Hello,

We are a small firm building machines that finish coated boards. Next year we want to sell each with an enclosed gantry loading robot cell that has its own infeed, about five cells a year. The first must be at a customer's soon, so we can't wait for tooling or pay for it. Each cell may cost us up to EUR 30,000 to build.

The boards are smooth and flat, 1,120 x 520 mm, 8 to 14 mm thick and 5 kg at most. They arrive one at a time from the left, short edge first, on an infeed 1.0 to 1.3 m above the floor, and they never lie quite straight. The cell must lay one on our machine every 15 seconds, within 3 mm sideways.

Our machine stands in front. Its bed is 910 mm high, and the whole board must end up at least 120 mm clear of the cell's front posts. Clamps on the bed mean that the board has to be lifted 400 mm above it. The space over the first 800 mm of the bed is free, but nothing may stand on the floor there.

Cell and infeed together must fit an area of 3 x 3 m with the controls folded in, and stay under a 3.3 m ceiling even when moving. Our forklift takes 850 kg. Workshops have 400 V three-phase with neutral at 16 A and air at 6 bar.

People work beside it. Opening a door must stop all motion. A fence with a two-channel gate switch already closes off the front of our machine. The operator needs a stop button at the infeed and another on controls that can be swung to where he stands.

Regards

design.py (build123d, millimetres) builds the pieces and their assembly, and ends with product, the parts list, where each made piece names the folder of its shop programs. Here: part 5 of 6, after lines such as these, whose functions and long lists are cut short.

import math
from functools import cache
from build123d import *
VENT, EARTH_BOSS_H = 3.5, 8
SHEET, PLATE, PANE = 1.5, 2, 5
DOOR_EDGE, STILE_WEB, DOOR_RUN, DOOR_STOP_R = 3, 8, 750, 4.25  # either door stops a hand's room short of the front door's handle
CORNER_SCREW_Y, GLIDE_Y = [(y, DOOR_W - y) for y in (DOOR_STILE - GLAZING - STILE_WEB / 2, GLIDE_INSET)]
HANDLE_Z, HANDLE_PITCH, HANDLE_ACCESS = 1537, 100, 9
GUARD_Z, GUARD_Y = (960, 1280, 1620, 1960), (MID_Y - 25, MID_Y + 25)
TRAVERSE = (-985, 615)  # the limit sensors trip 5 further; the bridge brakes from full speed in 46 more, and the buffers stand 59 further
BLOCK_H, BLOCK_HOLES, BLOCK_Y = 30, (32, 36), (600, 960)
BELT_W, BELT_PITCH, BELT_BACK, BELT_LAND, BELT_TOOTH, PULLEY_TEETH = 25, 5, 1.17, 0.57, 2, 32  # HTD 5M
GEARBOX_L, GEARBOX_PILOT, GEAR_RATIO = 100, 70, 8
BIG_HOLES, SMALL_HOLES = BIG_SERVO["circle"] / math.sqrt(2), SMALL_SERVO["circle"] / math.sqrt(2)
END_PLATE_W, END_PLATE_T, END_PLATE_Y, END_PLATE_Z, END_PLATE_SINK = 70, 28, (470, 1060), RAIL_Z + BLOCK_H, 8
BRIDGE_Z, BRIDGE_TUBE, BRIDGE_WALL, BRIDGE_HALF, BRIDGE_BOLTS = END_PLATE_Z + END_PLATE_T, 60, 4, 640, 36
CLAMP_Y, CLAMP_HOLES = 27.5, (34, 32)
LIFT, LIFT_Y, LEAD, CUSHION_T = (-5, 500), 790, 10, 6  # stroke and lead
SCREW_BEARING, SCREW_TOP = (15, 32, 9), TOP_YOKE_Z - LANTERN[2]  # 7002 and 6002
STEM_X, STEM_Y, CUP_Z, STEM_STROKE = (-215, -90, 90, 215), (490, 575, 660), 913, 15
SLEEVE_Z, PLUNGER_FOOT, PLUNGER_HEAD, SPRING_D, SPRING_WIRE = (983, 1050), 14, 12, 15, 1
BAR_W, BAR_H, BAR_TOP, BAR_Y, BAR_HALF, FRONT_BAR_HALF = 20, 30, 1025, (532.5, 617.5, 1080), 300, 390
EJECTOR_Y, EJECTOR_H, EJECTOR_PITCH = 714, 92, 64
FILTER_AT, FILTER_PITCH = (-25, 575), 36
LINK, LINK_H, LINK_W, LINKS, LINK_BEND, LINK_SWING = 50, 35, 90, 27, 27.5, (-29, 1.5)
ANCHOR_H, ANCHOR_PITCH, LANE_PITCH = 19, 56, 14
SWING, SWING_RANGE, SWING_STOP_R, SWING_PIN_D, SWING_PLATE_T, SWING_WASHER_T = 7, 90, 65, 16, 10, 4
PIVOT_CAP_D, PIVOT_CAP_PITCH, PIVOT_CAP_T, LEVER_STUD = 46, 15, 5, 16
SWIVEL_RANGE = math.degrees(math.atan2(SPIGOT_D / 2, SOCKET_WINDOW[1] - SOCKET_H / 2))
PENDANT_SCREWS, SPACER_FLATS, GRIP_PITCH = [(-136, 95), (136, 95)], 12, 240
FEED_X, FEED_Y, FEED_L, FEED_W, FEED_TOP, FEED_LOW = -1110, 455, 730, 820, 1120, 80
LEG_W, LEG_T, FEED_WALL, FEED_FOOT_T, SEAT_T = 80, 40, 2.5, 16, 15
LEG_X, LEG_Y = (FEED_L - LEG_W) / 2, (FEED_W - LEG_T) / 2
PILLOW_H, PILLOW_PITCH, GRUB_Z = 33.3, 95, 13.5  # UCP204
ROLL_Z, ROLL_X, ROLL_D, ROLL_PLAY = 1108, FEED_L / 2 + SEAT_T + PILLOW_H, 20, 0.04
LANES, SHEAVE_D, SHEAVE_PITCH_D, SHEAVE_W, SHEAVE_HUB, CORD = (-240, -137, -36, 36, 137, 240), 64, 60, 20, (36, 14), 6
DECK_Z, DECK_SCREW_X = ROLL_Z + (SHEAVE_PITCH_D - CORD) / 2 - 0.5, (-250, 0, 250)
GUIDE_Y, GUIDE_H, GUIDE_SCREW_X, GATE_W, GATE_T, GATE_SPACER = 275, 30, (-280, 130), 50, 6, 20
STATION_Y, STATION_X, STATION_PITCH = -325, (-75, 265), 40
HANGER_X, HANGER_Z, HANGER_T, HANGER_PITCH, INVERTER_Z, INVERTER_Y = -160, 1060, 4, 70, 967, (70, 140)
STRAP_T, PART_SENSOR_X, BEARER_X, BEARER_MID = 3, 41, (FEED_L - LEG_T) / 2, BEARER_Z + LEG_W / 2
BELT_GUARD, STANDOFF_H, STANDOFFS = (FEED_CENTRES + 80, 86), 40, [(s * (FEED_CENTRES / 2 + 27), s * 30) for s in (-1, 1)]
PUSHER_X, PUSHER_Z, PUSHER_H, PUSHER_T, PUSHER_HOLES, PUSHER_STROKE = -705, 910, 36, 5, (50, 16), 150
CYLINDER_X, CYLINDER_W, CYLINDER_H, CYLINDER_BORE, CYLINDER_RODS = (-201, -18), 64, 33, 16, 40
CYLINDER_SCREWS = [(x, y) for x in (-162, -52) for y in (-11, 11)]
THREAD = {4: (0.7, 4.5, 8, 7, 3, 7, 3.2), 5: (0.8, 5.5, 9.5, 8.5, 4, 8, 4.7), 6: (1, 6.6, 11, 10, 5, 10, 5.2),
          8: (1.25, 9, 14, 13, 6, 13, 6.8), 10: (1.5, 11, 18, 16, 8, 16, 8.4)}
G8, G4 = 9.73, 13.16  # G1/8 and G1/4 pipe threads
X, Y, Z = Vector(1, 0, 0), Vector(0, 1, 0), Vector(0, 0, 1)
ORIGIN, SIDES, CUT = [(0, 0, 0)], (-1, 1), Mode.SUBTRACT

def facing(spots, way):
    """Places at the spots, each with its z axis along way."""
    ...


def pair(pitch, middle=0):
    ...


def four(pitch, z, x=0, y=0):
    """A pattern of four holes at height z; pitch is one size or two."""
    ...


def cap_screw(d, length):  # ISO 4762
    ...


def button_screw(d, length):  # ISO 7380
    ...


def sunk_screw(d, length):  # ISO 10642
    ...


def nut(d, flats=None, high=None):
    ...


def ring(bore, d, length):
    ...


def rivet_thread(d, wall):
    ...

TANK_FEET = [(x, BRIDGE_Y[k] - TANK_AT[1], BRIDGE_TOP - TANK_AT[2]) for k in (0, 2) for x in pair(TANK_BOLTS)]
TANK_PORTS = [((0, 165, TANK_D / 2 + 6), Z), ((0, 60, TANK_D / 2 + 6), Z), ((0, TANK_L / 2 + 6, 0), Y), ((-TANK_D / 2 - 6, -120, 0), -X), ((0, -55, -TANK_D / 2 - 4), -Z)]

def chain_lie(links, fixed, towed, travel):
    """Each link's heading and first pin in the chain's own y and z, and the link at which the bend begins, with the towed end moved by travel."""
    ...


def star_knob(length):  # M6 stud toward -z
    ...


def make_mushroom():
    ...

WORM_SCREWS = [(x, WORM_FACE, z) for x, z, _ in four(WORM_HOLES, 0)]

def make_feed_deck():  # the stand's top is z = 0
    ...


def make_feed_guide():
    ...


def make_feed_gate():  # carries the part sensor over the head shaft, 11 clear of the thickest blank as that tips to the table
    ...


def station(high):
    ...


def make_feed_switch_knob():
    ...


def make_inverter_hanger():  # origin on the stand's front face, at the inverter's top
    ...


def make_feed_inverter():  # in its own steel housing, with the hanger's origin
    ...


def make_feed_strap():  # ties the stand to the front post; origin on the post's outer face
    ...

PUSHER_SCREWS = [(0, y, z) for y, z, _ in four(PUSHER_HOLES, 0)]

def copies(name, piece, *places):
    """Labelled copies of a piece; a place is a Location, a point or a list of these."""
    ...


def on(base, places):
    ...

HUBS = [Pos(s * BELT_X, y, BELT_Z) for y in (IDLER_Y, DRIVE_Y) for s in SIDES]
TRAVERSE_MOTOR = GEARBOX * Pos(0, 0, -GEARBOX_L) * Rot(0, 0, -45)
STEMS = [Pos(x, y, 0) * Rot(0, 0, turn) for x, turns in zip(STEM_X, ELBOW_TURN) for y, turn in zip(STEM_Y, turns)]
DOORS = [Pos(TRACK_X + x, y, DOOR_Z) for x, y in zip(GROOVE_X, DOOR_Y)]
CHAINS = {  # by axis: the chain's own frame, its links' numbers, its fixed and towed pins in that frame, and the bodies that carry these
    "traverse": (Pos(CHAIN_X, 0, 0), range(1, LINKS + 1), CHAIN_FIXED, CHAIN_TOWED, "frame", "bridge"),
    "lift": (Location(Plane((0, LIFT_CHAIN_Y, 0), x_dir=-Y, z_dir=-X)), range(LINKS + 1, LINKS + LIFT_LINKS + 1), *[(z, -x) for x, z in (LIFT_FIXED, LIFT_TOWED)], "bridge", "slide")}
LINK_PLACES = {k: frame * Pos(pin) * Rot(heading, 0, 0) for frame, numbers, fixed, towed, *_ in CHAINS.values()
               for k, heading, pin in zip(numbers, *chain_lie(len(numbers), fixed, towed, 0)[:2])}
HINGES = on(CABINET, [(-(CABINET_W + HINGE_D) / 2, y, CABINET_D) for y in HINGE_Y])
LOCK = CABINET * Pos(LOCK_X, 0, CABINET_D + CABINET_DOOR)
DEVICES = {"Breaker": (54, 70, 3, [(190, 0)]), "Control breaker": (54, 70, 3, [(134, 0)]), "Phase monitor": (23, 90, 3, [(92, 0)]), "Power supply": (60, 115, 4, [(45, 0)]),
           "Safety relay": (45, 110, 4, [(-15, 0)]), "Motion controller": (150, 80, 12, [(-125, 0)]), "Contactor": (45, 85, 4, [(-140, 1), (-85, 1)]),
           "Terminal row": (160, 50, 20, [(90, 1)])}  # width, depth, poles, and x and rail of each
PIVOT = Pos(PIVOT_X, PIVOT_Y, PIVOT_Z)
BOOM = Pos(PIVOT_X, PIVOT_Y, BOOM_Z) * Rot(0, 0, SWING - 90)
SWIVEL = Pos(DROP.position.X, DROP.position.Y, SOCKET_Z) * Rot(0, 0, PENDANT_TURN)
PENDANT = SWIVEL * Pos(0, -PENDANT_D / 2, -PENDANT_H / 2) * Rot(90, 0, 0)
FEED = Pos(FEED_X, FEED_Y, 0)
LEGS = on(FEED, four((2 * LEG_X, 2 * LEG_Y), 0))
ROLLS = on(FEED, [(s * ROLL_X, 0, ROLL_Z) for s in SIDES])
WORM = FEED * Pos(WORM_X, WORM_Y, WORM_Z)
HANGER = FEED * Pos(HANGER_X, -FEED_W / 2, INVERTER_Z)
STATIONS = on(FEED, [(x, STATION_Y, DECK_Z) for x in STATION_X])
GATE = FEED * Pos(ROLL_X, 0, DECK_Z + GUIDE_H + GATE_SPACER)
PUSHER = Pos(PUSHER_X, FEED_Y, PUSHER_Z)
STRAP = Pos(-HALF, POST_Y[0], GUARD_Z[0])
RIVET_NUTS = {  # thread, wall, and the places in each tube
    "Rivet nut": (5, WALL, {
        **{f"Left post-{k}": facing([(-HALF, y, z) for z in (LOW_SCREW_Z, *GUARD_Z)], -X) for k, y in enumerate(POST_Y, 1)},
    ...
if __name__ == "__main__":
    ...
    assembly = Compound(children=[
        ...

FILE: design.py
        *copies("Pusher screw", sunk_screw(4, 12), on(PUSHER, facing(PUSHER_SCREWS, X))),  # Pusher screw
        *copies("Feed deck", make_feed_deck(), FEED * Pos(0, 0, FEED_TOP)),  # Feed deck
        *copies("Deck screw", button_screw(5, 12), on(FEED, [(x, s * LEG_Y, FEED_TOP + PLATE) for x in DECK_SCREW_X for s in SIDES])),  # Deck screw
        *copies("Feed guide", make_feed_guide(), on(FEED, [(0, s * GUIDE_Y, DECK_Z) for s in SIDES])),  # Feed guide
        *copies("Guide knob", star_knob(40), on(FEED, [(x, s * GUIDE_Y, DECK_Z + GUIDE_H) for x in GUIDE_SCREW_X for s in SIDES])),  # Guide knob
        *copies("Guide nut", nut(6), on(FEED, facing([(x, s * GUIDE_Y, DECK_Z - PLATE) for x in GUIDE_SCREW_X for s in SIDES], -Z))),  # Guide nut
        *copies("Feed gate", make_feed_gate(), GATE),  # Feed gate
        *copies("Gate screw", cap_screw(6, 40), on(GATE, [(0, s * GUIDE_Y, GATE_T) for s in SIDES])),  # Gate screw
        *copies("Gate spacer", ring(6.4, 16, GATE_SPACER), on(GATE, [(0, s * GUIDE_Y, -GATE_SPACER) for s in SIDES])),  # Gate spacer
        *copies("Feed switch", station(100), STATIONS[0]),  # Feed switch
        *copies("Feed switch knob", make_feed_switch_knob(), on(STATIONS[0], facing([(34, 0, 60)], X))),  # Feed switch knob
        *copies("Stop station", station(50), STATIONS[1]),  # Stop station
        *copies("Station mushroom", make_mushroom(), STATIONS[1] * Pos(0, 0, 44)),  # Station mushroom
        *copies("Station screw", button_screw(5, 10), on(STATIONS, facing([(x, 0, -PLATE) for x in pair(STATION_PITCH)], -Z))),  # Station screw
        *copies("Inverter hanger", make_inverter_hanger(), HANGER),  # Inverter hanger
        *copies("Feed inverter", make_feed_inverter(), HANGER),  # Feed inverter
        *copies("Inverter screw", cap_screw(5, 12), on(HANGER, [(x, y, HANGER_T) for x in pair(HANGER_PITCH) for y in INVERTER_Y])),  # Inverter screw
        *copies("Hanger screw", cap_screw(5, 16), on(HANGER, facing([(x, -HANGER_T, HANGER_Z - INVERTER_Z) for x in pair(HANGER_PITCH)], -Y))),  # Hanger screw
        *copies("Feed strap", make_feed_strap(), STRAP),  # Feed strap
        *copies("Strap screw", cap_screw(5, 16), on(STRAP, facing([(-STRAP_T, 0, 0)], -X)), on(LEGS[2], facing([(0, LEG_T / 2 + STRAP_T, GUARD_Z[0])], Y))),  # Strap screw
    ])

    # ======== Pieces
    PLACED = {}
    for copy in assembly.children:
        PLACED.setdefault(copy.label, []).append(copy.location)

    def named(*names):
        """The copies of these pieces; a name with a number stands for itself."""
        return [copy for name in names for copy in ([f"{name}-{k + 1}" for k in range(len(PLACED[name]))] if name in PLACED else [name])]

    def made(material, finish, *names):
        return {name: {"folder": name.lower().replace(" ", "_"), "material": material, "finish": finish} for name in names}

    def standard(size, *names, finish="zinc steel"):
        return {name: {"bought": size, "finish": finish} for name in names}

    def unit(what, *parts):
        """A bought unit; each part is (name, material, finish, grams, threads ...)."""
        return {name: {"bought": what, "material": material, "finish": finish, "grams": grams, **({"threads": sum(threads, [])} if threads else {})}
                for name, material, finish, grams, *threads in parts}

    def female(spots, way, d, depth, pitch=None, male=False):
        return [{"male": male, "d": d, "pitch": pitch or THREAD[d][0], "from": Vector(spot), "to": Vector(spot) + way * depth} for spot in spots]

    def axial(d, pitch, low, high, male=False):
        return female([(0, 0, low)], Z, d, high - low, pitch, male)

    S235, DC01, AL, PROFILE = "mild steel S235", "steel DC01", "aluminium 6061-T6", "aluminium 6063-T6"
    GREEN, BEIGE, GREY, WHITE, DARK = "#1f5f58 paint", "#b4b49e paint", "#a3a39d paint", "#d9d9d6 paint", "#41454e paint"
    RED, BLACK, BLUE = "#d0233f plastic", "black plastic", "#2f7fe0 plastic"
    pieces = {
        **made(S235, GREEN, "Left post", "Right post", "Foot plate", "Middle post", "Door upright", "Panel upright", "Side table rail", "Side base rail",
               "Front table rail", "Rear table rail", "End base rail", "Cross member", "Left beam", "Right beam", "Rear tie", "Beam cap", "Rear stop"),
        **made(S235, WHITE, "Pivot lug", "Pivot block", "Swing plate", "Swing stop pin", "Front stop", "Stop cheek", "Tow arm", "Boom", "Drop tube", "Pivot pin", "Pivot cap",
               "Swivel spigot", "Swivel socket", "Pendant brace", "Chain mast", "Pusher bracket"),
        **made(S235, BEIGE, "Feed leg", "Tied feed leg", "Feed foot plate", "Feed front rail", "Feed rear rail", "Feed low rail", "Feed stretcher", "Tail bearer", "Head bearer",
               "Bearing seat", "Motor plate", "Inverter hanger", "Feed strap", "Feed guide"),
        **made(S235, "zinc steel", "Sill", "Pusher", "Backplate", "Channel cleat", "Idler plate", "Sensor plate", "Sensor flag", "Bearing cap"),
        **made(S235, "bright steel", "Rail pad"),
        **made(DC01, BEIGE, "Liner shelf", "Liner wall", "Short panel", "Long panel", "Rear panel", "Cabinet body", "Cabinet roof", "Cabinet floor", "Cabinet door", "Feed deck",
               "Rear belt guard"),
        **made(DC01, GREY, "Front cover", "Middle cover", "Rear cover", "Drive hood"),
        **made(DC01, WHITE, "Tall panel", "Chain shelf", "Pendant case", "Pendant back"),
        **made("steel C45", "blackened steel", "Idler axle", "Motor axle", "Drive axle", "Cross shaft"),
        **made("steel C45", "zinc steel", "Tail shaft", "Head shaft"),
        **made("acrylic", "clear", "Left pane", "Rear pane", "Door pane"),
        **made(PROFILE, "aluminium", "Bottom track", "Top track", "Door rail", "Stile", "Pull stile", "Handle stile", "Channel bracket", "Belt channel",
               "Front bridge tube", "Middle bridge tube", "Rear bridge tube", "Side bar", "End bar", "Yoke arm"),
        **made(AL, "aluminium", "Table top", "Foot block", "Idler block", "Pulley housing", "Motor housing", "Bell housing", "End plate", "Belt arm", "Bush plate", "Top yoke", "Lantern",
               "Rod clamp", "Bottom yoke", "Head mount", "Head plate", "Front bar", "Middle bar", "Rear bar", "Stem bar", "Pendant spacer", "Sheave", "Feed gate", "Blank stop"),
        **made(AL, "#eaa61e paint", "Lift housing"),
        **made(AL, DARK, "Skirt"),

        **standard("ISO4762 M4x10", "Sensor plate screw", "Grip screw"),
        **standard("ISO4762 M4x16", "Door switch screw"),
        **standard("ISO4762 M4x25", "Splitter screw"),
        **standard("ISO4762 M5x10", "Air unit screw", "Fixed anchor screw", "Door stop"),
        **standard("ISO4762 M5x12", "Channel screw", "Flag screw", "Towed anchor screw", "Inverter screw", "Cylinder screw"),
        **standard("ISO4762 M5x16", "Bearing cap screw", "Lift motor screw", "Manifold screw", "Valve screw", "Pivot cap screw", "Junction screw", "Tow arm screw",
                   "Hanger screw", "Strap screw", "Mast screw", "Yoke arm screw", "Motor plate screw"),
        **standard("ISO4762 M5x20", "Rail screw", "Bell screw"),
        **standard("ISO4762 M5x25", "Block screw"),
        **standard("ISO4762 M5x30", "Belt clamp screw"),
        **standard("ISO4762 M5x45", "Bottom track screw", finish="blackened steel"),
        **standard("ISO4762 M6x8", "Bonding screw"),
        **standard("ISO4762 M6x10", "Cleat screw"),
        **standard("ISO4762 M6x12", "Bar screw", "Pendant screw", finish="blackened steel"),
        **standard("ISO4762 M6x12", "Gearmotor screw"),
        **standard("ISO4762 M6x16", "Pusher bracket screw", "Stem bar screw"),
        **standard("ISO4762 M6x20", "Bracket screw", "Idler screw", "Gearbox screw", "Traverse motor screw", "Belt arm screw", "Head bolt"),
        **standard("ISO4762 M6x25", "Ball nut screw"),
        **standard("ISO4762 M6x40", "Gate screw"),
        **standard("ISO4762 M6x45", "Lantern screw"),
        **standard("ISO4762 M6x55", "Housing screw"),
        **standard("ISO4762 M8x10", "Swivel screw", finish="blackened steel"),
        **standard("ISO4762 M8x12", "Tank bolt"),
        **standard("ISO4762 M8x20", "Bridge screw", "Bush screw"),
        **standard("ISO4762 M8x25", "Head plate screw", "Cabinet bolt", "Earth stud"),
        **standard("ISO4762 M8x30", "Tension screw", "Stop screw"),
        **standard("ISO4762 M8x40", "Pinch screw", "Mount screw"),
        **standard("ISO4762 M8x50", "Rod clamp screw"),
        **standard("ISO4762 M8x70", "Cleat bolt"),
        **standard("ISO4762 M8x90", "Housing bolt"),
        **standard("ISO4762 M10x30", "Pillow screw"),
        **standard("ISO7380 M4x6", "Backplate screw"),
        **standard("ISO7380 M4x10", "Handle screw", "Guard screw"),
        **standard("ISO7380 M5x10", "Cover screw", "Shelf screw", "Station screw"),
        **standard("ISO7380 M5x12", "Panel screw", "Deck screw", "Hood screw", "Skirt screw"),
        **standard("ISO7380 M5x16", "Pane screw"),
        **standard("ISO7380 M5x20", "Blank stop screw"),
        **standard("ISO7380 M5x25", "Sill screw"),
        **standard("ISO7380 M5x40", "Top track screw", finish="blackened steel"),
        **standard("ISO10642 M4x12", "Pusher screw"),
        **standard("ISO10642 M4x35", "Corner screw"),
        **standard("ISO10642 M6x25", "Table screw"),
        **standard("ISO4026 M4x8", "Pulley set screw", finish="blackened steel"),
        **standard("ISO4026 M6x8", "Set screw", finish="blackened steel"),
        **standard("ISO4032 M4", "Sensor plate nut"),
        **standard("ISO4032 M6", "Guide nut"),
        **standard("ISO7040 M6", "Head nut"),
        **standard("ISO7089 M5", "Motor plate washer"),
        **standard("ISO7089 M10", "Pillow washer"),
        **standard("ISO7089 M16", "Swing washer"),
        **standard("NYLON M5", "Pane washer", finish="white plastic"),
        **standard("ISO4032 M8", "Tension nut", "Cabinet nut", "Backplate nut"),
        **standard("ISO4035 M16", "Foot nut"),
        **standard("ISO2338 6x24", "Mount dowel", "Lantern dowel", finish="bright steel"),
        **standard("ISO2338 10x90", "Housing dowel", finish="bright steel"),
        **standard("BEARING 6004", "Axle bearing inner", "Axle bearing outer", finish="bright steel"),
        **standard("BEARING 6002", "Tail bearing inner", "Tail bearing outer", finish="bright steel"),
        **{name: {"bought": f"blind rivet nut M{d}, reduced head, steel, set in a {wall} mm wall", "material": "steel", "finish": "zinc steel", "set": True,
                  "grams": {5: 1.6, 6: 3.4, 8: 5.5}[d], "threads": axial(d, THREAD[d][0], *rivet_thread(d, wall))} for name, (d, wall, _) in RIVET_NUTS.items()},
        **unit("steel spacer sleeve 12 x 8.4 x 50", ("Tie sleeve", "steel", "zinc steel", 23)),
        **unit("steel spacer sleeve 12 x 8.4 x 60", ("Bridge sleeve", "steel", "zinc steel", 27)),
        **unit("steel spacer sleeve 16 x 6.4 x 20", ("Gate spacer", "steel", "zinc steel", 26)),
        **unit("ground steel spacer sleeve 20 x 15.1 x 9", ("Nut spacer", "steel", "bright steel", 10)),
        **unit("heavy washer 8.4 x 30 x 4", ("Clamp washer", "steel", "blackened steel", 20)),
        **unit("hexagon standoff M4 x 40, stud 8", ("Guard standoff", "steel", "zinc steel", 13, axial(4, 0.7, -8, 0, True), female([(0, 0, STANDOFF_H)], -Z, 4, 10))),
        **unit("weld-on earthing boss M6, 16 x 8", ("Earth boss", S235, "bright steel", 11, female(ORIGIN, -Z, 6, EARTH_BOSS_H))),
        **unit("sliding-door glide 30 x 10, acetal, with ribbed peg", ("Door glide", "acetal (POM)", "white plastic", 1)),
        **unit("steel-filled epoxy levelling resin for guideway seats, poured in place", ("Rail bed", "epoxy resin", "#c9c9c6 plastic", 560)),

        **unit("steel machine foot M16 x 110, base 110, 1500 kg", ("Levelling foot", "steel", "zinc steel", 520, axial(16, 2, 27, 135, True))),
        **{name: {"bought": size, "material": "spring steel", "finish": "blackened spring steel", "grams": grams, "flexible": True} for name, size, grams in [
            ("Bore circlip", "bore circlip DIN 472 42 x 1.75, groove 44.5 x 1.85", 5.4), ("Axle circlip", "shaft circlip DIN 471 20 x 1.2, groove 19 x 1.3", 1.3),
            ("Screw circlip", "shaft circlip DIN 471 15 x 1, groove 14.3 x 1.1", 0.7)]},
        **unit("parallel key DIN 6885 A 6 x 6 x 28", ("Key", "steel C45", "bright steel", 7.5)),
        **unit("parallel key DIN 6885 A 8 x 7 x 28", ("Axle key", "steel C45", "bright steel", 11.5)),
        **unit("profile rail and carriage 20, standard, 2400 long, 17.8 kN", ("Profile rail", "bearing steel", "ground steel", 5300),
               ("Rail block", "bearing steel", "ground steel", 300, female(four(BLOCK_HOLES, BLOCK_H), -Z, 5, 6))),
        **unit("parabolic rubber buffer 42 x 56, stud M8", ("Buffer", "rubber NR", "black rubber", 60), ("Buffer stud", "steel", "zinc steel", 38, axial(8, 1.25, -10, 0, True))),
        **unit("timing pulley HTD 5M, 32 teeth, 25 mm belt, bore 24, keyway", ("Traverse pulley", "aluminium", "aluminium", 112)),
        **unit("timing belt HTD 5M, 25 wide, steel cords, 4180 long, ends in a clamp", ("Traverse belt", "rubber", "black rubber", 500)),
        **unit("toothed belt clamp plate HTD 5M, 25 wide", ("Belt clamp", "aluminium", "aluminium", 90, female([p for s in SIDES for p in four(CLAMP_HOLES, 0, y=s * CLAMP_Y)], -Z, 5, 8))),
        **unit("jaw coupling with clamp hubs, 40 x 50, bores 20 and 20, 17 N m", ("Shaft coupling", "aluminium", "aluminium", 130)),
        **unit("jaw coupling with clamp hubs, 55 x 58, bores 20 and 20, 60 N m", ("Gearbox coupling", "aluminium", "aluminium", 320)),
        **unit("jaw coupling with clamp hubs, 32 x 42, bores 12 and 14, 7 N m", ("Lift coupling", "aluminium", "aluminium", 70)),
        **unit("planetary gearbox size 80, 8:1, 50 N m, with clamp hub for the motor", ("Gearbox case", "steel", "blackened steel", 1500, female([Vector(p).rotate(Axis.Z, 45) for p in four(BIG_HOLES, -GEARBOX_L)], Z, 6, 15)),
               ("Gearbox carrier", "steel", "bright steel", 550), ("Gearbox sun", "steel", "bright steel", 200)),
        **unit("AC servo motor 230 V 750 W, 2.4 N m, 3000 rpm, with 24 V spring brake and absolute encoder", ("Traverse stator", "aluminium", "black paint", 1900),
               ("Traverse rotor", "steel", "bright steel", 850), ("Traverse brake", "steel", "black paint", 800), ("Traverse encoder", "PA6", BLACK, 130)),
        **unit("AC servo motor 230 V 400 W, 1.27 N m, 3000 rpm, with 24 V spring brake and absolute encoder", ("Lift stator", "aluminium", "black paint", 850),
               ("Lift rotor", "steel", "bright steel", 400), ("Lift brake", "steel", "black paint", 480), ("Lift encoder", "PA6", BLACK, 90)),
        **unit("inductive proximity sensor M12 x 1, 24 V, PNP, 4 mm on any metal, with plug", ("Sensor", "brass", "nickel", 25, axial(12, 1, -18, 22, True))),
        **unit("optical proximity sensor M12 x 1, 24 V, PNP, 50 mm, with plug", ("Part sensor", "brass", "nickel", 25, axial(12, 1, -18, 22, True))),
        **unit("thin nut M12 x 1, 17 across flats", ("Sensor nut", "brass", "nickel", 4, axial(12, 1, 0, 4))),
        **unit("RFID safety switch 24 V, two channels, 20 mm range", ("Door switch", "PBT", "grey plastic", 50)),
        **unit("coded RFID tag 12 x 8, for flush mounting in metal", ("Door tag", "PBT", "grey plastic", 2)),
        **unit("M12 sensor splitter box, 24 V", ("Sensor splitter", "PBT", "#2c3040 plastic", 90)),
        **unit("junction box with terminals, 24 V, IP65", ("Junction box", "PC", "grey plastic", 220)),
        **unit("air service unit G1/4: lockable dump valve, filter, regulator 6 bar, gauge, pressure switch", ("Air unit", "aluminium", WHITE, 800)),
        **unit("certified air receiver 30 litres, 11 bar, with saddles", ("Tank", "steel", "#dc3358 paint", 12000, female(TANK_FEET, Z, 8, 10.5),
                                                                       *[female([spot], -way, G4, 12, 1.337) for spot, way in TANK_PORTS])),
        **unit("safety valve G1/4, 8 bar", ("Relief valve", "brass", "nickel", 45, axial(G4, 1.337, -9, 0, True))),
        **unit("pressure gauge 40, 10 bar, back entry G1/4", ("Tank gauge", "brass", "nickel", 70, axial(G4, 1.337, -9, 0, True))),
        **unit("drain cock G1/4", ("Drain cock", "brass", "brass", 35, axial(G4, 1.337, -9, 0, True))),
        **unit("push-in elbow G1/4, 10 mm tube", ("Tank elbow", "brass", "nickel", 25, axial(G4, 1.337, -6, 0, True))),
        **unit("push-in elbow G1/8, 6 mm tube", ("Stem elbow", "PBT", BLACK, 13, axial(G8, 0.907, -6, 0, True))),
        **unit("energy chain 75 x 27 inside, pitch 50, R100, with end brackets", ("Chain link", "PA6-GF30", "#3a3c48 plastic", 42),
               *[(name, "PA6-GF30", BLACK, 55, female([(x, way * LINK, ANCHOR_H) for x in pair(ANCHOR_PITCH)], -Z, 5, 8)) for name, way in (("Fixed anchor", -1), ("Towed anchor", 1))]),
        **unit("linear ball bush 40 x 60 x 80, flanged, sealed, 2160 N", ("Ball bush", "bearing steel", "ground steel", 1060)),
        **unit("hollow linear shaft 40 h6 x 26, hardened, chromed, 1165 long", ("Guide rod", "hardened shaft steel", "chrome", 6600)),
        **unit("heavy clamp collar 40 x 70 x 19, with its screw", ("Stop collar", "steel", "zinc steel", 370)),
        **unit("ribbed nylon end bush for a 26 mm bore", ("Rod bush", "PA6", BLACK, 4)),
        **unit("urethane stop ring 41 x 60 x 6", ("Cushion ring", "rubber", "black rubber", 10)),
        **unit("ball screw and nut 20 x 10, thread 1030 long, ends machined, 11 kN", ("Ball screw", "bearing steel", "bright steel", 2500, axial(15, 1, 24, 38, True)),
               ("Ball nut", "bearing steel", "grey steel", 380)),
        **unit("angular contact ball bearing 7002, 15 x 32 x 9, sealed", ("Fixed bearing inner", "bearing steel", "bright steel", 10), ("Fixed bearing outer", "bearing steel", "bright steel", 22)),
        **unit("slotted precision lock nut M15 x 1, with locking screws", ("Bearing nut", "steel", "blackened steel", 20, axial(15, 1, 0, 8))),
        **unit("spring level compensator M16 x 1, stroke 15, G1/8", ("Stem sleeve", "brass", "brass", 95, axial(16, 1, 0, 25, True)), ("Stem nut", "brass", "nickel", 10, axial(16, 1, 0, 6)),
               ("Stem plunger", "stainless steel", "bright steel", 80, axial(G8, 0.907, 0, 9), female([(0, 0, SLEEVE_Z[1] + PLUNGER_HEAD - CUP_Z)], -Z, G8, 8, 0.907)),
               ("Stem spring", "spring steel", "grey steel", 4)),
        **unit("vacuum suction cup 30 mm, flat, nitrile, G1/8 male, 24 N", ("Cup nipple", "brass", "nickel", 12, axial(G8, 0.907, 0, 7.5, True)), ("Cup", "rubber NBR", "black rubber", 2.4)),
        **unit("vacuum manifold, one 10 mm and six 6 mm push-in ports", ("Manifold", "aluminium", "aluminium", 190)),
        **unit("compact vacuum ejector with check valve, blow-off, vacuum switch and 24 V 2 W solenoid valve",
               ("Ejector", "aluminium", "aluminium", 450, female([(x, 0, 0) for x in pair(EJECTOR_PITCH)], Z, 5, 10)), ("Vacuum switch", "PBT", "grey plastic", 30), ("Solenoid valve", "PA6", BLACK, 160)),
        **unit("line filter 5 micron, 10 bar, push-in ports, with vent", ("Air filter", "PA6", RED, 240, female([(x, 0, 0) for x in pair(FILTER_PITCH)], Z, 5, 10), axial(G8, 0.907, 112, 120)),
               ("Filter vent", "PA6", "white plastic", 12, axial(G8, 0.907, -7, 0, True))),
        **unit("weld-on hinge 12 x 60 with 90 degree stop", ("Hinge pin", S235, BEIGE, 90), ("Hinge eye", S235, BEIGE, 30)),
        **unit("quarter-turn cabinet lock 22, square 8, with detent", ("Lock body", "zinc", "chrome", 35, axial(22, 1.5, -18, 0, True)), ("Lock nut", "steel", "zinc steel", 9, axial(22, 1.5, 0, 5)),
               ("Lock spindle", "zinc", "chrome", 14), ("Lock cam", "steel", "zinc steel", 25)),
        **unit("crimp lug M8, 4 mm2", ("Earth lug", "copper", "tin", 3)),
        **unit("serrated lock washer DIN 6798 M8", ("Lock washer", "spring steel", "zinc steel", 1)),
        **unit("crimp lug M6, 4 mm2", ("Bonding lug", "copper", "tin", 2)),
        **unit("serrated lock washer DIN 6798 M6", ("Bonding washer", "spring steel", "zinc steel", 0.5)),
        **unit("air coupling plug, bore 7.2, push-in for 10 mm tube", ("Air plug", "brass", "nickel", 45)),
        **unit("rubber grommet for an 18 mm hole in a 5 mm wall", ("Pane grommet", "rubber EPDM", "black rubber", 2)),
        **unit("rubber grommet for an 18 mm hole in a 3 mm wall", ("Boom grommet", "rubber EPDM", "black rubber", 2)),
        **unit("DIN rail 35 x 7.5, 500 long", ("DIN rail", "steel", "zinc steel", 175)),
        **unit("servo drive 230 V 750 W, 4 A, 12 A peak, with built-in braking resistor, brake output, quick-stop input and safe torque off", ("Traverse drive", "PC-ABS V0", "dark grey plastic", 1500)),
        **unit("servo drive 230 V 400 W, 2.8 A, 8 A peak, with braking chopper, brake output, quick-stop input and safe torque off", ("Lift drive", "PC-ABS V0", "dark grey plastic", 1300)),
        **unit("braking resistor 100 ohm 100 W, aluminium case", ("Braking resistor", "aluminium", "aluminium", 250)),
        **unit("circuit breaker 3-pole 400 V 16 A, with rail clip", ("Breaker", "PA6 V0", "white plastic", 350)),
        **unit("circuit breaker 3-pole 400 V 6 A, with rail clip", ("Control breaker", "PA6 V0", "white plastic", 350)),
        **unit("phase monitor 400 V, with rail clip", ("Phase monitor", "PA6 V0", "grey plastic", 130)),
        **unit("power supply 230 V to 24 V 5 A, with rail clip", ("Power supply", "aluminium", "aluminium", 600)),
        **unit("safety relay 24 V, two channels, manual reset, instant and 0.3 s delayed contacts, with rail clip", ("Safety relay", "PA6 V0", "yellow plastic", 300)),
        **unit("motion PLC 24 V, 24 inputs, 16 outputs, with rail clip", ("Motion controller", "PC-ABS V0", "dark grey plastic", 500)),
        **unit("contactor 3-pole 400 V 18 A, coil 24 V, with rail clip", ("Contactor", "PA6 V0", "grey plastic", 380)),
        **unit("row of 20 terminal blocks 4 mm2, four with 2 A fuses for the 24 V lines, with rail clip", ("Terminal row", "PA6 V0", "grey plastic", 220)),
        **unit("main switch 3-pole 400 V 25 A, one-hole mounting", ("Main switch knob", "PA6 V0", RED, 35, axial(22, 1.5, -14, 0, True)), ("Main switch contacts", "PA6 V0", BLACK, 110, axial(22, 1.5, -15, 0))),
        **unit("cable gland M20 x 1.5, nylon, with locknut", ("Gland", "PA6", "grey plastic", 12, axial(20, 1.5, -9, 0, True)), ("Gland nut", "PA6", "grey plastic", 2, axial(20, 1.5, 0, 6))),
        **unit("mains plug IEC 60309, 400 V 16 A, five poles, with cord grip", ("Mains plug", "PA6 V0", RED, 150)),
        **unit("bronze thrust washer 30 x 46 x 2", ("Pivot washer", "bronze", "bronze", 16)),
        **unit("bar handle 10, M4, 100 centres", ("Door handle", "aluminium", "aluminium", 35, female([(x, 0, 0) for x in pair(HANDLE_PITCH)], Z, 4, 10))),
        **unit("bar handle 10, M4, 240 centres", ("Pendant grip", "aluminium", "aluminium", 70, female([(x, 0, 0) for x in pair(GRIP_PITCH)], Z, 4, 10))),
        **unit("ribbed round tube plug 40", ("Tube plug", "LDPE", "white plastic", 8)),
        **unit("adjustable clamping lever M8 x 16, lever 63 mm, zinc", ("Clamp lever", "zinc", "black paint", 80, axial(8, 1.25, -LEVER_STUD, 0, True))),
        **unit("star knob 32, stud M6 x 40", ("Guide knob", "PA6", BLACK, 20, axial(6, 1, -40, 0, True))),
        **unit("touch panel 8 inch, 24 V 10 W, with clamp frame", ("Touch panel", "PC-ABS V0", BLACK, 750), ("Touch glass", "glass", "#454a68 paint", 50)),
        **unit("emergency stop button 22 mm, 24 V, twist release, 2 NC", ("Stop barrel", "PA6", BLACK, 14, axial(22, 1.5, -14, 0, True)), ("Stop mushroom", "PA6", RED, 14),
               ("Stop contacts", "PA6", "grey plastic", 32, axial(22, 1.5, -15, 0))),
        **unit("push button 22 mm, 24 V, momentary", ("Button barrel", "PA6", BLACK, 12, axial(22, 1.5, -14, 0, True)), ("Reset button", "PC", "#dba23a plastic", 3),
               ("Start button", "PC", "#12946c plastic", 3), ("Halt button", "PC", RED, 3), ("Button contacts", "PA6", "grey plastic", 22, axial(22, 1.5, -15, 0))),
        **unit("toggle switch M12, 24 V, with nut", ("Toggle switch", "PA6", BLACK, 20, axial(12, 0.75, 0, 10, True)), ("Toggle nut", "brass", "black paint", 2, axial(12, 0.75, 0, 3))),
        **unit("ball bearing unit in a cast foot, bore 20, 12.8 kN", ("Pillow block", "cast iron", "#27403a paint", 590), ("Pillow insert", "bearing steel", "bright steel", 100, female([(ROLL_D / 2, 0, GRUB_Z)], X, 6, 4))),
        **unit("round belt 6 mm, polyurethane, cut to 1790 and butt-welded in place", ("Feed cord", "TPU", "black rubber", 60)),
        **unit("timing pulley HTD 5M, 32 teeth, 15 mm belt, bore 20, keyway, tapped M4", ("Feed pulley", "aluminium", "blackened steel", 90, female([(0, 0, -ROLL_D / 2)], -Z, 4, 12))),
        **unit("timing belt HTD 5M, 15 wide, endless, 800 long", ("Feed belt", "rubber", "black rubber", 42)),
        **unit("worm gear motor 230 V three-phase 120 W, 30:1, 90 rpm, 10 N m, output flange", ("Feed gearmotor", "aluminium", "black paint", 4850, female(WORM_SCREWS, -Y, 6, 8)),
               ("Feed output", "steel", "bright steel", 450)),
        **unit("guided air cylinder, bore 16, stroke 150, ball bushes, with end switches, flow controls and 24 V 1 W 5/3 valve with closed centre",
               ("Pusher cylinder", "aluminium", "aluminium", 850, female([(*p, CYLINDER_H / 2) for p in CYLINDER_SCREWS], -Z, 5, 10)),
               ("Pusher rod", "steel", "chrome", 450, female([(-PUSHER_T, y, z) for _, y, z in PUSHER_SCREWS], -X, 4, 8)), ("Pusher valve", "PA6", BLACK, 110)),
        **unit("frequency inverter 230 V 250 W in an IP54 steel housing", ("Feed inverter", "steel", DARK, 6000, female([(x, y, 0) for x in pair(HANGER_PITCH) for y in INVERTER_Y], -Z, 5, 10))),
        **unit("boxed rotary switch 24 V", ("Feed switch", "ABS", "white plastic", 200, female([(x, 0, 0) for x in pair(STATION_PITCH)], Z, 5, 10)), ("Feed switch knob", "PA6", BLACK, 15)),
        **unit("boxed emergency stop 24 V, 2 NC", ("Stop station", "ABS", "dark grey plastic", 140, female([(x, 0, 0) for x in pair(STATION_PITCH)], Z, 5, 10)), ("Station mushroom", "PA6", RED, 14)),
    }

    # ======== Bodies and joints
    def hub(k):
        return [f"Traverse pulley-{k}", f"Axle key-{k}", *[f"{name}-{n}" for name in ("Axle bearing inner", "Axle circlip") for n in (2 * k - 1, 2 * k)]]

    def door(k):
        return [f"Stile-{k}", *[f"{name}-{count * (k - 1) + n + 1}" for name, count in (("Door pane", 1), ("Door rail", 2), ("Corner screw", 4), ("Door glide", 4),
                                                                                        ("Door handle", 1), ("Handle screw", 2), ("Door tag", 1)) for n in range(count)]]

    def roll(k):
        lanes = range(len(LANES) * k + 1, len(LANES) * (k + 1) + 1)
        return [f"{name}-{n}" for name in ("Sheave", "Set screw") for n in lanes] + named("Pillow insert")[2 * k:2 * k + 2] + named("Set screw")[12 + 2 * k:14 + 2 * k]

    STEM_NUMBERS = range(1, len(STEMS) + 1)
    bodies = {
        "frame": ["Left post-1"],
        "bridge": named("End plate", "Rail block", "Block screw", "Front bridge tube", "Middle bridge tube", "Rear bridge tube", "Bridge screw", "Belt arm", "Belt arm screw",
                        "Belt clamp", "Belt clamp screw", "Sensor flag", "Flag screw", "Tank", "Tank bolt", "Relief valve", "Tank gauge", "Tank elbow", "Drain cock", "Junction box",
                        "Junction screw", "Tow arm", "Tow arm screw", "Towed anchor-1", *named("Towed anchor screw")[:2], "Lift housing", "Bush plate", "Housing bolt", "Ball bush", "Bush screw",
                        "Bridge sleeve", "Bridge rivet nut", "Housing dowel", "Chain mast", "Mast screw", "Fixed anchor-2", *named("Fixed anchor screw")[2:],
                        "Cushion ring", "Ball nut", "Ball nut screw", *[f"{name}-{k}" for name in ("Sensor plate", "Sensor", "Sensor nut") for k in (4, 5)], *named("Sensor nut")[9:11],
                        *named("Sensor plate screw")[6:10]),
        "slide": named("Guide rod", "Rod bush", "Stop collar", "Top yoke", "Pinch screw", "Lantern", "Lantern screw", "Fixed bearing outer", "Bearing cap", "Bearing cap screw",
                       "Tail bearing outer", "Lift stator", "Lift brake", "Lift encoder", "Lift motor screw", "Rod clamp", "Rod clamp screw", "Bottom yoke", "Head mount",
                       "Mount dowel", "Mount screw", "Head plate", "Head plate screw", "Head bolt", "Head nut", "Side bar", "End bar", "Front bar", "Middle bar", "Rear bar",
                       "Bar screw", "Skirt", "Skirt screw", "Stem bar", "Stem bar screw", "Stem sleeve", "Stem nut", "Stem spring", "Manifold", "Manifold screw", "Ejector",
                       "Vacuum switch", "Solenoid valve", "Air filter", "Filter vent", "Valve screw", "Lantern dowel", "Yoke arm", "Yoke arm screw", "Towed anchor-2",
                       *named("Towed anchor screw")[2:]),
        "lift screw": named("Ball screw", "Fixed bearing inner", "Nut spacer", "Bearing nut", "Tail bearing inner", "Screw circlip", "Lift coupling", "Lift rotor"),
        "left idler": ["Idler axle-1", *hub(1)],
        "right idler": ["Idler axle-2", *hub(2)],
        "drive shaft": named("Motor axle", "Drive axle", "Cross shaft", "Shaft coupling", "Gearbox coupling", "Gearbox carrier", *hub(3), *hub(4)),
        "traverse rotor": named("Traverse rotor", "Gearbox sun"),
        "tail shaft": named("Tail shaft", *roll(0)),
        "head shaft": named("Head shaft", "Feed pulley-1", "Pulley set screw-1", "Key-1", *roll(1)),
        "feed output": named("Feed output", "Feed pulley-2", "Pulley set screw-2", "Key-2"),
        "pusher": named("Pusher rod", "Pusher", "Pusher screw"),
        "front door": named("Pull stile", *door(1)),
        "rear door": named("Handle stile", *door(2)),
        "boom": named("Boom", "Boom grommet", "Pivot pin", "Pivot washer", "Swing stop pin", "Pivot cap", "Pivot cap screw", "Drop tube", "Tube plug", "Swivel spigot", "Swivel screw",
                      "Swing washer", "Clamp washer", "Clamp lever-1"),
        "pendant": named("Pendant case", "Swivel socket", "Clamp lever-2", "Pendant brace", "Pendant back", "Pendant spacer", "Pendant screw", "Pendant grip", "Grip screw", "Touch panel", "Touch glass",
                         "Stop barrel", "Stop mushroom", "Stop contacts", "Button barrel", "Reset button", "Start button", "Halt button", "Button contacts", "Toggle switch", "Toggle nut"),
        "cabinet door": named("Cabinet door", "Hinge eye", "Lock body", "Lock nut", "Bonding lug-3", "Bonding washer-3", "Bonding screw-3", "Earth boss-3"),
        "lock": named("Lock spindle", "Lock cam"),
        **{f"stem {k}": [f"{name}-{k}" for name in ("Stem plunger", "Stem elbow", "Cup nipple", "Cup")] for k in STEM_NUMBERS},
        **{f"link {k}": [f"Chain link-{k}"] for k in LINK_PLACES},
    }

    def joint(kind, base, moves, place, axis, name=None, **more):
        return {"name": name or moves, "type": kind, "on": base, "moves": moves, "at": place.position, "axis": axis, **more}

    def link_angles(axis, at):
        """Each link's angle to the one before it, by number, and the number of the link at which the bend begins."""
        _, numbers, fixed, towed, *_ = CHAINS[axis]
        headings, _, bend = chain_lie(len(numbers), fixed, towed, at)
        return {k: b - a for k, a, b in zip(numbers, [180, *headings], headings)}, numbers[0] + bend

    DRAWN = {k: angle for axis in CHAINS for k, angle in link_angles(axis, 0)[0].items()}
    joints = [
        joint("slide", "frame", "bridge", Pos(0, LIFT_Y, END_PLATE_Z), Y, "traverse", range=TRAVERSE),
        joint("slide", "bridge", "slide", Pos(0, LIFT_Y, BRIDGE_Z), Z, "lift", range=LIFT),
        joint("hinge", "frame", "head shaft", ROLLS[1], Y, "feed"),
        joint("slide", "frame", "pusher", PUSHER, X, range=(0, PUSHER_STROKE)),
        joint("hinge", "slide", "lift screw", Pos(0, LIFT_Y, SCREW_TOP), Z),
        joint("hinge", "frame", "left idler", HUBS[0], X),
        joint("hinge", "frame", "right idler", HUBS[1], X),
        joint("hinge", "frame", "drive shaft", HUBS[2], X),
        joint("hinge", "frame", "traverse rotor", TRAVERSE_MOTOR, X),
        joint("hinge", "frame", "tail shaft", ROLLS[0], Y),
        joint("hinge", "frame", "feed output", WORM, Y),
        joint("slide", "frame", "front door", DOORS[0], Y, range=(0, DOOR_RUN)),
        joint("slide", "frame", "rear door", DOORS[1], Y, range=(-DOOR_RUN, 0)),
        joint("hinge", "frame", "boom", PIVOT, Z, range=(0, SWING_RANGE), holds_by=["Clamp washer-1", "Swing plate-1"]),  # 2 x 0.17 x 4.7 kN x 65 = 104 N m, 118 N at the pendant
        joint("hinge", "boom", "pendant", SWIVEL, Z, range=pair(2 * SWIVEL_RANGE), after={"boom": 45}, holds_by=["Clamp lever-2", "Swivel spigot-1"]),
        joint("hinge", "frame", "cabinet door", HINGES[0], -Z, range=(0, 90), after={"lock": 90}),
        joint("hinge", "cabinet door", "lock", LOCK, X, holds_by=["Lock spindle-1", "Lock body-1"]),
        *[joint("slide", "slide", f"stem {k}", place * Pos(0, 0, BAR_TOP), Z, range=(0, STEM_STROKE)) for k, place in zip(STEM_NUMBERS, STEMS)],
        *[joint("hinge", f"link {k - 1}" if k > numbers[0] else base, f"link {k}", LINK_PLACES[k], frame.x_axis.direction, range=[a - DRAWN[k] for a in LINK_SWING], limp=True)
          for frame, numbers, _, _, base, _ in CHAINS.values() for k in numbers],
    ]
    stops = [{"joint": name, "at": at, "between": between} for name, at, *between in [
        ("front door", 0, "Door rail-1", "Door stop-1"), ("front door", DOOR_RUN, "Door rail-1", "Door stop-3"),
        ("rear door", -DOOR_RUN, "Door rail-3", "Door stop-2"), ("rear door", 0, "Door rail-3", "Door stop-4"),
        *[("boom", at, "Swing stop pin-1", "Swing plate-1") for at in (0, SWING_RANGE)],
        *[("pendant", s * SWIVEL_RANGE, "Swivel socket-1", "Swivel screw-1") for s in SIDES],
        ("cabinet door", 0, "Cabinet door-1", "Cabinet roof-1"), ("cabinet door", 90, "Hinge eye-1", "Hinge pin-1"),
        *[("pusher", at, "Pusher rod-1", "Pusher cylinder-1") for at in (0, PUSHER_STROKE)],
        *[(f"stem {k}", at, f"Stem plunger-{k}", f"Stem sleeve-{k}") for k in STEM_NUMBERS for at in (0, STEM_STROKE)]]]
    PER_MM = -360 / (PULLEY_TEETH * BELT_PITCH)
    couples = [
        {"follows": "drive shaft", "drive": "traverse", "ratio": PER_MM, "between": ["Traverse pulley-3", "Belt clamp-1"], "belt": "Traverse belt-1"},
        {"follows": "left idler", "drive": "drive shaft", "between": ["Traverse pulley-1", "Traverse pulley-3"], "belt": "Traverse belt-1"},
        {"follows": "right idler", "drive": "traverse", "ratio": PER_MM, "between": ["Traverse pulley-2", "Belt clamp-2"], "belt": "Traverse belt-2"},
        {"follows": "drive shaft", "drive": "right idler", "between": ["Traverse pulley-4", "Traverse pulley-2"], "belt": "Traverse belt-2"},
        {"follows": "traverse rotor", "drive": "drive shaft", "ratio": GEAR_RATIO, "between": ["Gearbox sun-1", "Gearbox carrier-1"], "unit": True},
        {"follows": "lift screw", "drive": "lift", "ratio": 360 / LEAD, "between": ["Ball screw-1", "Ball nut-1"], "unit": True},
        {"follows": "tail shaft", "drive": "feed", "between": ["Sheave-1", "Sheave-7"], "belt": "Feed cord-1"},
        {"follows": "feed output", "drive": "feed", "between": ["Feed pulley-2", "Feed pulley-1"], "belt": "Feed belt-1"},
    ]

    # ======== Joins. Welds are MAG fillets on the frames and TIG stitches on sheet. The rear pane's two trims are tacked with neutral silicone at mid height only.
    # Set screws, the swivel screw and all screws on bridge, slide and drives take medium thread lock.
    def join(how, piece, *others):
        return [[copy, other, how] for copy in named(piece) for other in named(*others)]

    def in_turn(how, piece, *others):
        return [[copy, other, how] for copy, other in zip(named(piece), named(*others))]

    BEAMS, AXLES = ("Left beam", "Right beam"), named("Idler axle", "Motor axle", "Drive axle")
    HOUSINGS = ["Pulley housing-1", "Pulley housing-2", "Motor housing-1", "Pulley housing-3"]
    FEED_LEGS = named("Feed leg", "Tied feed leg")
    joins = [
        *join("weld", "Left post", "Side table rail-1", "Side base rail-1", "Left beam"), *join("weld", "Right post", "Side table rail-2", "Side base rail-2", "Right beam"),

        *[j for k, rail in ((1, "Front table rail"), (2, "Rear table rail")) for side in ("Left", "Right") for j in join("weld", f"{side} post-{k}", rail, f"End base rail-{k}")],
        *in_turn("weld", "Foot plate", "Left post", "Right post"), *join("weld", "Cross member", "Side table rail"),
        *join("weld", "Middle post", "Side table rail-1", "Left beam"), *join("weld", "Door upright", "Side table rail-2", "Right beam"),
        *in_turn("weld", "Panel upright", "Side base rail"), *in_turn("weld", "Panel upright", "Side table rail"),
        *join("weld", "Rear tie", *BEAMS), *in_turn("weld", "Beam cap", *BEAMS), *in_turn("weld", "Rear stop", *BEAMS), *in_turn("weld", "Rail pad", *BEAMS),
        *join("weld", "Pivot lug", "Right beam", "Pivot block"), *join("weld", "Swing plate", "Pivot block"), *in_turn("weld", "Front stop", "Stop cheek"), *join("weld", "Liner wall", "Liner shelf"),
        *join("weld", "Cabinet body", "Cabinet roof", "Cabinet floor", "Hinge pin"), *join("weld", "Cabinet door", "Hinge eye"),
        *join("weld", "Boom", "Pivot pin", "Swing stop pin", "Drop tube"), *join("weld", "Drop tube", "Swivel spigot"), *join("weld", "Swivel socket", "Pendant case"),
        *join("weld", "Pendant brace", "Pendant case", "Swivel socket"), *in_turn("weld", "Earth boss", "Middle post", "Tied feed leg-2", "Cabinet door"),
        *in_turn("weld", "Feed foot plate", *FEED_LEGS), *in_turn("weld", "Bearing seat", *FEED_LEGS),
        *[j for k, leg in enumerate(FEED_LEGS) for j in join("weld", leg, ("Feed front rail", "Feed rear rail")[k % 2], f"Feed low rail-{k % 2 + 1}",
                                                             f"Feed stretcher-{k // 2 + 1}", ("Tail bearer", "Head bearer")[k // 2])],
        *[j for name, (_, _, tubes) in RIVET_NUTS.items() for j in in_turn("stake", name, *[host for host, places in tubes.items() for _ in places])],
        *join("glue", "Rear pane", "Stile-3", "Stile-4"), *in_turn("glue", "Door tag", "Pull stile", "Handle stile"), *join("glue", "Touch glass", "Touch panel"),
        *in_turn("glue", "Cushion ring", "Ball bush"), *in_turn("glue", "Rail bed", "Rail pad"),
        *in_turn("press", "Axle bearing inner", *[a for a in AXLES for _ in SIDES]),
        *join("press", "Mount dowel", "Head mount"), *join("press", "Lantern dowel", "Lantern"), *join("press", "Housing dowel", "Lift housing"),
        *join("press", "Tube plug", "Drop tube"), *in_turn("press", "Rod bush", "Guide rod"),
        *in_turn("press", "Door glide", *[rail for rail in named("Door rail") for _ in GLIDE_Y]),
        *join("clamp", "Shaft coupling-1", "Motor axle", "Cross shaft"), *join("clamp", "Shaft coupling-2", "Drive axle", "Cross shaft"),
        *join("clamp", "Gearbox coupling", "Motor axle", "Gearbox carrier"), *join("clamp", "Gearbox sun", "Traverse rotor"), *join("clamp", "Lift coupling", "Ball screw", "Lift rotor"),
        *join("clamp", "Top yoke", "Guide rod"), *in_turn("clamp", "Rod clamp", "Guide rod"), *join("clamp", "Stop collar", "Guide rod-2"), *join("clamp", "Touch panel", "Pendant case"),
        *[[copy, f"DIN rail-{rail + 1}", "clamp"] for name, sizes in DEVICES.items() for copy, (_, rail) in zip(named(name), sizes[-1])],
    ]

    # ======== Order of assembly
    def put(way, travel, *names):
        return [{"put": named(*names), "from": way, "travel": travel}]

    def first(*names):
        return [{"put": named(*names)}]

    def laid(how, *names):
        return [{"put": [copy], "in_place": how} for copy in named(*names)]

    def along_axis(*names, travel=100, sign=1):
        """Screws, nuts and the like come in along their own axes, one step for each way."""
        steps = {}
        for copy in named(*names):
            name, _, k = copy.rpartition("-")
            steps.setdefault(tuple(round(sign * v, 6) + 0 for v in PLACED[name][int(k) - 1].z_axis.direction), []).append(copy)
        return [{"put": batch, "from": way, "travel": travel} for way, batch in steps.items()]

    def group(name, way, travel, *steps):
        return [{"group": name, "steps": sum(steps, [])}, {"put": [f"@{name}"], **({"from": way, "travel": travel} if travel else {"path": way})}]

    def pulley_unit(k):
        sides = list(zip((-X, X), (2 * k - 1, 2 * k)))
        return group(f"pulley unit {k}", Z, 150, first(HOUSINGS[k - 1]), put(Z, 80, f"Traverse pulley-{k}"),
                     group(f"axle {k}", X, 160, first(AXLES[k - 1]), put(Z, 20, f"Axle key-{k}")),
                     *[put(way, 90, f"Axle bearing inner-{n}", f"Axle bearing outer-{n}") + put(way, 90, f"Bore circlip-{n}", f"Axle circlip-{n}") for way, n in sides])

    def sensor_unit(k, way=Z):
        return group(f"sensor {k}", way, 400, first(f"Sensor plate-{k}"), along_axis(named("Sensor", "Part sensor")[k - 1]), along_axis(f"Sensor nut-{k}", f"Sensor nut-{k + 6}"))

    def bond(k):
        return [step for name in ("Bonding lug", "Bonding washer", "Bonding screw") for step in along_axis(f"{name}-{k}")]

    def side_frame(k, side, middle):
        return group(f"{side} side", X * (2 * k - 3), 300, first(f"Side base rail-{k}"), put(Z, 100, f"Panel upright-{k}"), put(Z, 100, f"Side table rail-{k}"),
                     put(-Y, 100, f"{side} post-1"), put(Y, 100, f"{side} post-2"), put(-Z, 50, f"Foot plate-{2 * k - 1}", f"Foot plate-{2 * k}"), put(Z, 1200, middle),
                     put(Z, 100, f"{side} beam"), put(-Y, 50, f"Beam cap-{k}"), put(Y, 50, f"Rear stop-{k}"), put(Z, 100, f"Rail pad-{k}"))

    def feed_roll(k, shaft):
        sheaves, screws, inserts = roll(k)[:6], roll(k)[6:12] + roll(k)[14:], roll(k)[12:14]
        ends = (-Y, Y) if k else (Y, -Y)
        return group(shaft, X * (2 * k - 1), 150, first(shaft), *[put(-Y, 450, sheaves[2 - n]) + put(Y, 450, sheaves[3 + n]) for n in range(3)],
                     *[put(way, 60, insert, insert.replace("insert", "block")) for way, insert in zip(ends, inserts)], along_axis(*screws, travel=40))

    def door_unit(name, k, travel, front, rear):
        _, pane, low, top, *small, handle, left, right, tag = door(k)
        return group(name, Y, travel, first(low), put(Z, 50, front, rear), along_axis(*small[:2]), put(Z, 1200, pane), put(Z, 50, top), along_axis(*small[2:4]),
                     along_axis(*small[4:], sign=-1), put(X, 20, tag, handle), along_axis(left, right))

    BEARER_NUTS = [copy for copy, host, how in joins if host == "Head bearer-1" and how == "stake"]
    FACE, OUTWARD = PENDANT.z_axis.direction, BOOM.x_axis.direction
    order = sum([
        side_frame(1, "Left", "Middle post"), put(X, 100, "End base rail", "Front table rail", "Rear table rail", "Cross member", "Rear tie"),
        side_frame(2, "Right", "Door upright"), put(X, 100, "Pivot lug"), put(X, 100, "Pivot block"), put(-Z, 50, "Swing plate"), along_axis("Earth boss-1"),
        along_axis(*[copy for copy in named("Rivet nut", "Large rivet nut", "Stop rivet nut") if copy not in BEARER_NUTS], travel=20),
        *[group(f"foot {k}", -Z, 150, first(f"Levelling foot-{k}"), put(Z, 80, f"Foot nut-{k}")) for k in (1, 2, 3, 4)],
        group("liner", -Y, 1100, first("Liner wall"), put(-Z, 100, "Liner shelf-1"), put(Z, 100, "Liner shelf-2")),
        put(-X, 100, "Short panel-1", "Long panel-1", "Tall panel"), put(X, 200, "Short panel-2", "Long panel-2"), put(Y, 100, "Rear panel"), along_axis("Panel screw"),

        laid("poured", "Rail bed"), put(Z, 150, "Profile rail"), along_axis("Rail screw"), put(-Y, 1700, "Rail block-3", "Rail block-4"), put(-Y, 1350, "Rail block-1", "Rail block-2"),
        put(-Y, 800, "Channel bracket"), along_axis("Bracket screw"), put(Z, 200, "Belt channel"), along_axis("Channel screw", travel=200), put(Z, 200, "Channel cleat"), along_axis("Cleat screw"),
        along_axis("Tension nut"), along_axis("Tension screw"), put(Y, 100, "Tie sleeve"), put(Z, 200, "Foot block", "Idler block"), put(-Z, 50, "Idler plate"), along_axis("Cleat bolt", "Idler screw"),
        pulley_unit(1), pulley_unit(2),
        group("traverse drive", Z, 200, pulley_unit(3), put(X, 60, "Shaft coupling-1"), put(X, 60, "Cross shaft"), put(X, 60, "Shaft coupling-2"),
              pulley_unit(4)[:1], put(X, 100, "@pulley unit 4"), put(-X, 120, "Bell housing"), along_axis("Bell screw"), put(-X, 100, "Gearbox coupling"),
              put(-X, 60, "Gearbox case", "Gearbox carrier", "Gearbox sun"), along_axis("Gearbox screw", travel=25),
              put(-X, 60, "Traverse stator", "Traverse rotor", "Traverse brake", "Traverse encoder"), along_axis("Traverse motor screw", travel=200)),
        along_axis("Housing screw"), laid("threaded", "Traverse belt"), put((Y + Z).normalized(), 200, "Drive hood"), along_axis("Hood screw"),

        put(Z, 150, "End plate"), along_axis("Block screw"),
        # The lift is built on the bench. The rods stand in their bushes before the housing is bolted up, and the ball nut never leaves its screw.
        group("bridge", Z, 1200, first("Lift housing"), put(Z, 30, "Housing dowel"), put(Z, 100, "Middle bridge tube", "Rear bridge tube"), along_axis("Bridge sleeve", "Bridge rivet nut"),
              put(Z, 100, "Bush plate"), along_axis("Ball bush", sign=-1), along_axis("Bush screw"), along_axis("Cushion ring", sign=-1), put(-Z, 300, "Guide rod"), along_axis("Housing bolt"),
              put(-Z, 1100, "Ball screw", "Ball nut"), along_axis("Ball nut screw", travel=1000),
              group("lantern", Z, 150, first("Lantern"), put(Z, 30, "Lantern dowel"), *[put(-Z, 50, f"Fixed bearing inner-{k}", f"Fixed bearing outer-{k}") for k in (2, 1)],
                    put(-Z, 50, "Bearing cap"), along_axis("Bearing cap screw")),
              put(Z, 120, "Nut spacer"), put(Z, 120, "Bearing nut"), put(Z, 120, "Lift coupling"), put(Z, 60, "Top yoke"), along_axis("Lantern screw", "Pinch screw-1", "Pinch screw-2"),
              put(Z, 100, "Lift stator", "Lift rotor", "Lift brake", "Lift encoder"), along_axis("Lift motor screw", travel=180)),
        put(Z, 150, "Front bridge tube"), along_axis("Bridge screw", travel=130), put(Z, 150, "Belt arm", "Sensor flag"), along_axis("Belt arm screw", "Flag screw", travel=130),
        *[[{"put": [f"Belt clamp-{k}"], "path": [(0, 0, -6), (way * 100, 0, 0), (0, 0, 200)]}] for k, way in ((1, 1), (2, -1))], along_axis("Belt clamp screw", travel=130),
        put(-Z, 450, "Stop collar"), put(Z, 50, "Rod bush"), put(-Z, 50, "Tail bearing inner", "Tail bearing outer"), put(-Z, 50, "Screw circlip"),
        put(-Z, 100, "Rod clamp"), put(-Z, 100, "Bottom yoke"), along_axis("Rod clamp screw"), along_axis(*named("Pinch screw")[2:]),
        group("gripper", [Z * -14, Y * -1300], None, first("Side bar-1"), put(-Z, 50, "Front bar", "Middle bar", "Rear bar"), put(Z, 50, "Side bar-2", "End bar", "Stem bar", "Manifold"), put(-Z, 150, "Skirt"),
              along_axis("Bar screw", "Stem bar screw", "Manifold screw", "Skirt screw"),
              put(-Z, 200, "Stem sleeve", "Stem plunger", "Stem spring"), put(Z, 60, "Stem nut"), put(Z, 40, "Stem elbow"), put(-Z, 40, "Cup nipple", "Cup"),
              group("head plate", Z, 100, first("Head plate"), put(Z, 50, "Head mount"), put(Z, 30, "Mount dowel"), put(Z, 150, "Ejector", "Vacuum switch", "Solenoid valve"),
                    put(Z, 200, "Air filter", "Filter vent"), along_axis("Head plate screw", "Valve screw")),
              along_axis("Head bolt"), along_axis("Head nut")),
        along_axis("Mount screw"), put(-Y, 2500, "Table top"), along_axis("Table screw"), put(-X, 200, "Sill"), put(X, 200, "Blank stop"), along_axis("Sill screw", "Blank stop screw"),

        *[group(f"front stop {k}", -Y, 100, first(f"Front stop-{k}"), put(Y, 60, f"Stop cheek-{k}"), put(Y, 60, f"Buffer-{k}", f"Buffer stud-{k}")) for k in (1, 2)],
        along_axis("Stop screw"), *[put(-Y, 60, f"Buffer-{k}", f"Buffer stud-{k}") for k in (3, 4)],
        group("tank", Z, 300, first("Tank"), along_axis("Relief valve", "Tank gauge", "Tank elbow", "Drain cock")), along_axis("Tank bolt"),
        sensor_unit(4), sensor_unit(5, Y), along_axis(*named("Sensor plate screw")[6:-2]),
        put(Z, 350, "Junction box", "Tow arm", "Chain mast", "Yoke arm"), along_axis("Junction screw", "Tow arm screw", "Mast screw", "Yoke arm screw"),
        put(-X, 200, "Chain shelf"), along_axis("Shelf screw", travel=160), put(-X, 150, "Fixed anchor-1", "Towed anchor-1"), put(Y, 150, "Fixed anchor-2", "Towed anchor-2"),
        along_axis("Fixed anchor screw", "Towed anchor screw"), laid("opened", "Chain link"),

        group("cabinet", -X, 200, first("Cabinet body"), put(Z, 50, "Cabinet roof"), put(-Z, 50, "Cabinet floor"), put(Y, 50, "Hinge pin"),
              along_axis("Gland", "Main switch knob"), along_axis("Gland nut", travel=30)),
        along_axis("Cabinet bolt", "Earth stud"), along_axis("Cabinet nut", travel=400),
        group("controls", -X, 400, first("Backplate"), put(-X, 50, "DIN rail", "Traverse drive", "Lift drive", "Braking resistor"), along_axis("Backplate screw", travel=200), put(-X, 200, *DEVICES)),
        put(-X, 400, "Earth lug"), put(-X, 400, "Lock washer"), along_axis("Backplate nut", travel=400), put(Y, 30, "Main switch contacts"), put(-X, 100, "Mains plug"), put(Y, 100, "Air plug"),
        group("cabinet door", Z, 40, first("Cabinet door"), put(Y, 50, "Hinge eye"), along_axis("Earth boss-3"), put(-X, 50, "Lock body", "Lock spindle"), put(X, 50, "Lock nut"),
              put(X, 50, "Lock cam"), bond(3)),
        bond(1),

        put(-Y, 1600, "Middle cover"), put(X, 200, "Front cover", "Rear cover"), along_axis("Cover screw"), put(X, 150, "Bottom track"), put(Y, 1900, "Top track"), along_axis("Bottom track screw", "Top track screw", travel=45),
        along_axis("Door stop-1", "Door stop-2"),
        door_unit("front door", 1, 1850, "Pull stile", "Stile-1"), door_unit("rear door", 2, 1050, "Stile-2", "Handle stile"),
        along_axis("Door stop-3", "Door stop-4"), put(X, 150, "Door switch", "Sensor splitter"), along_axis("Door switch screw", "Splitter screw"),
        *[sensor_unit(k) for k in (1, 2, 3)], along_axis(*named("Sensor plate screw")[:6]), along_axis("Sensor plate nut", travel=20),
        put(Y, 200, "Air unit"), along_axis("Air unit screw"),
        group("rear guard", Y, 150, first("Rear pane"), put(-X, 50, "Stile-3"), put(X, 50, "Stile-4"), put(Y, 50, "Pane grommet")), put(-X, 400, "Left pane"),
        along_axis("Pane washer"), along_axis("Pane screw"),

        group("boom", -Z, 160, first("Boom"), put(Z, 100, "Pivot pin", "Swing stop pin"), put(OUTWARD, 50, "Drop tube"), put(-Z, 50, "Swivel spigot"), put(Z, 160, "Tube plug", "Boom grommet", "Swing washer")),
        put(Z, 50, "Pivot washer", "Clamp washer"), put(Z, 50, "Pivot cap"), along_axis("Pivot cap screw"),
        group("pendant", -Z, 80, first("Pendant case"), put(-FACE, 100, "Pendant brace"), put(Z, 50, "Swivel socket"), put(-Z, 50, "Pendant grip"), along_axis("Grip screw", travel=20),
              put(FACE, 80, "Touch panel", "Touch glass"), put(FACE, 50, "Stop barrel", "Stop mushroom"), put(FACE, 50, "Button barrel", "Reset button", "Start button", "Halt button"),
              put(-FACE, 100, "Stop contacts", "Button contacts", "Toggle switch", "Pendant spacer"), along_axis("Toggle nut"), put(-FACE, 80, "Pendant back"), along_axis("Pendant screw")),
        along_axis("Swivel screw", "Clamp lever"),

        put(-X, 400, "Feed strap"), along_axis("Strap screw-1"),
        group("feed unit", -X, 500, first("Feed leg-1"), put(Y, 100, "Feed stretcher-1", "Tail bearer"), put(Y, 100, "Feed leg-2"),
              put(X, 100, "Feed front rail", "Feed rear rail", "Feed low rail"), put(X, 100, "Tied feed leg"), along_axis("Earth boss-2"), put(X, 150, "Feed stretcher-2", "Head bearer"),
              put(-Z, 50, "Feed foot plate"), put(-X, 50, "Bearing seat-1", "Bearing seat-2"), put(X, 50, "Bearing seat-3", "Bearing seat-4"), along_axis("Feed rivet nut", *BEARER_NUTS, travel=20),
              *[group(f"foot {k}", -Z, 150, first(f"Levelling foot-{k}"), put(Z, 90, f"Foot nut-{k}")) for k in (5, 6, 7, 8)],
              group("inverter", [X * 60, Y * -300], None, first("Feed inverter"), put(Z, 50, "Inverter hanger"), along_axis("Inverter screw")), along_axis("Hanger screw"),
              group("pusher", X, 300, first("Pusher cylinder", "Pusher rod", "Pusher valve"), put(X, 50, "Pusher"), put(Z, 50, "Pusher bracket"), along_axis("Pusher screw", "Cylinder screw")),
              along_axis("Pusher bracket screw"),
              group("deck", Z, 100, first("Feed deck"), put(Z, 50, "Feed guide"), along_axis("Guide knob"), along_axis("Guide nut"), put(Z, 100, "Feed switch", "Feed switch knob"),
                    put(Z, 150, "Stop station", "Station mushroom"), along_axis("Station screw")),
              along_axis("Deck screw"), feed_roll(0, "Tail shaft"), feed_roll(1, "Head shaft"), along_axis("Pillow washer"), along_axis("Pillow screw"), laid("threaded", "Feed cord"),
              group("feed drive", Y, 250, first("Feed gearmotor", "Feed output"), put(Y, 60, "Motor plate"), along_axis("Gearmotor screw")),
              along_axis("Motor plate washer"), along_axis("Motor plate screw"), along_axis("Key", travel=20), put(Y, 60, "Feed pulley"), along_axis("Pulley set screw", travel=30),
              laid("threaded", "Feed belt"), along_axis("Guard standoff"), along_axis("Rear belt guard"), along_axis("Guard screw"), bond(2),
              put(Z, 100, "Gate spacer"), put(Z, 100, "Feed gate"), along_axis("Gate screw"), sensor_unit(6), along_axis(*named("Sensor plate screw")[-2:])),
        along_axis("Strap screw-2"),
    ], [])
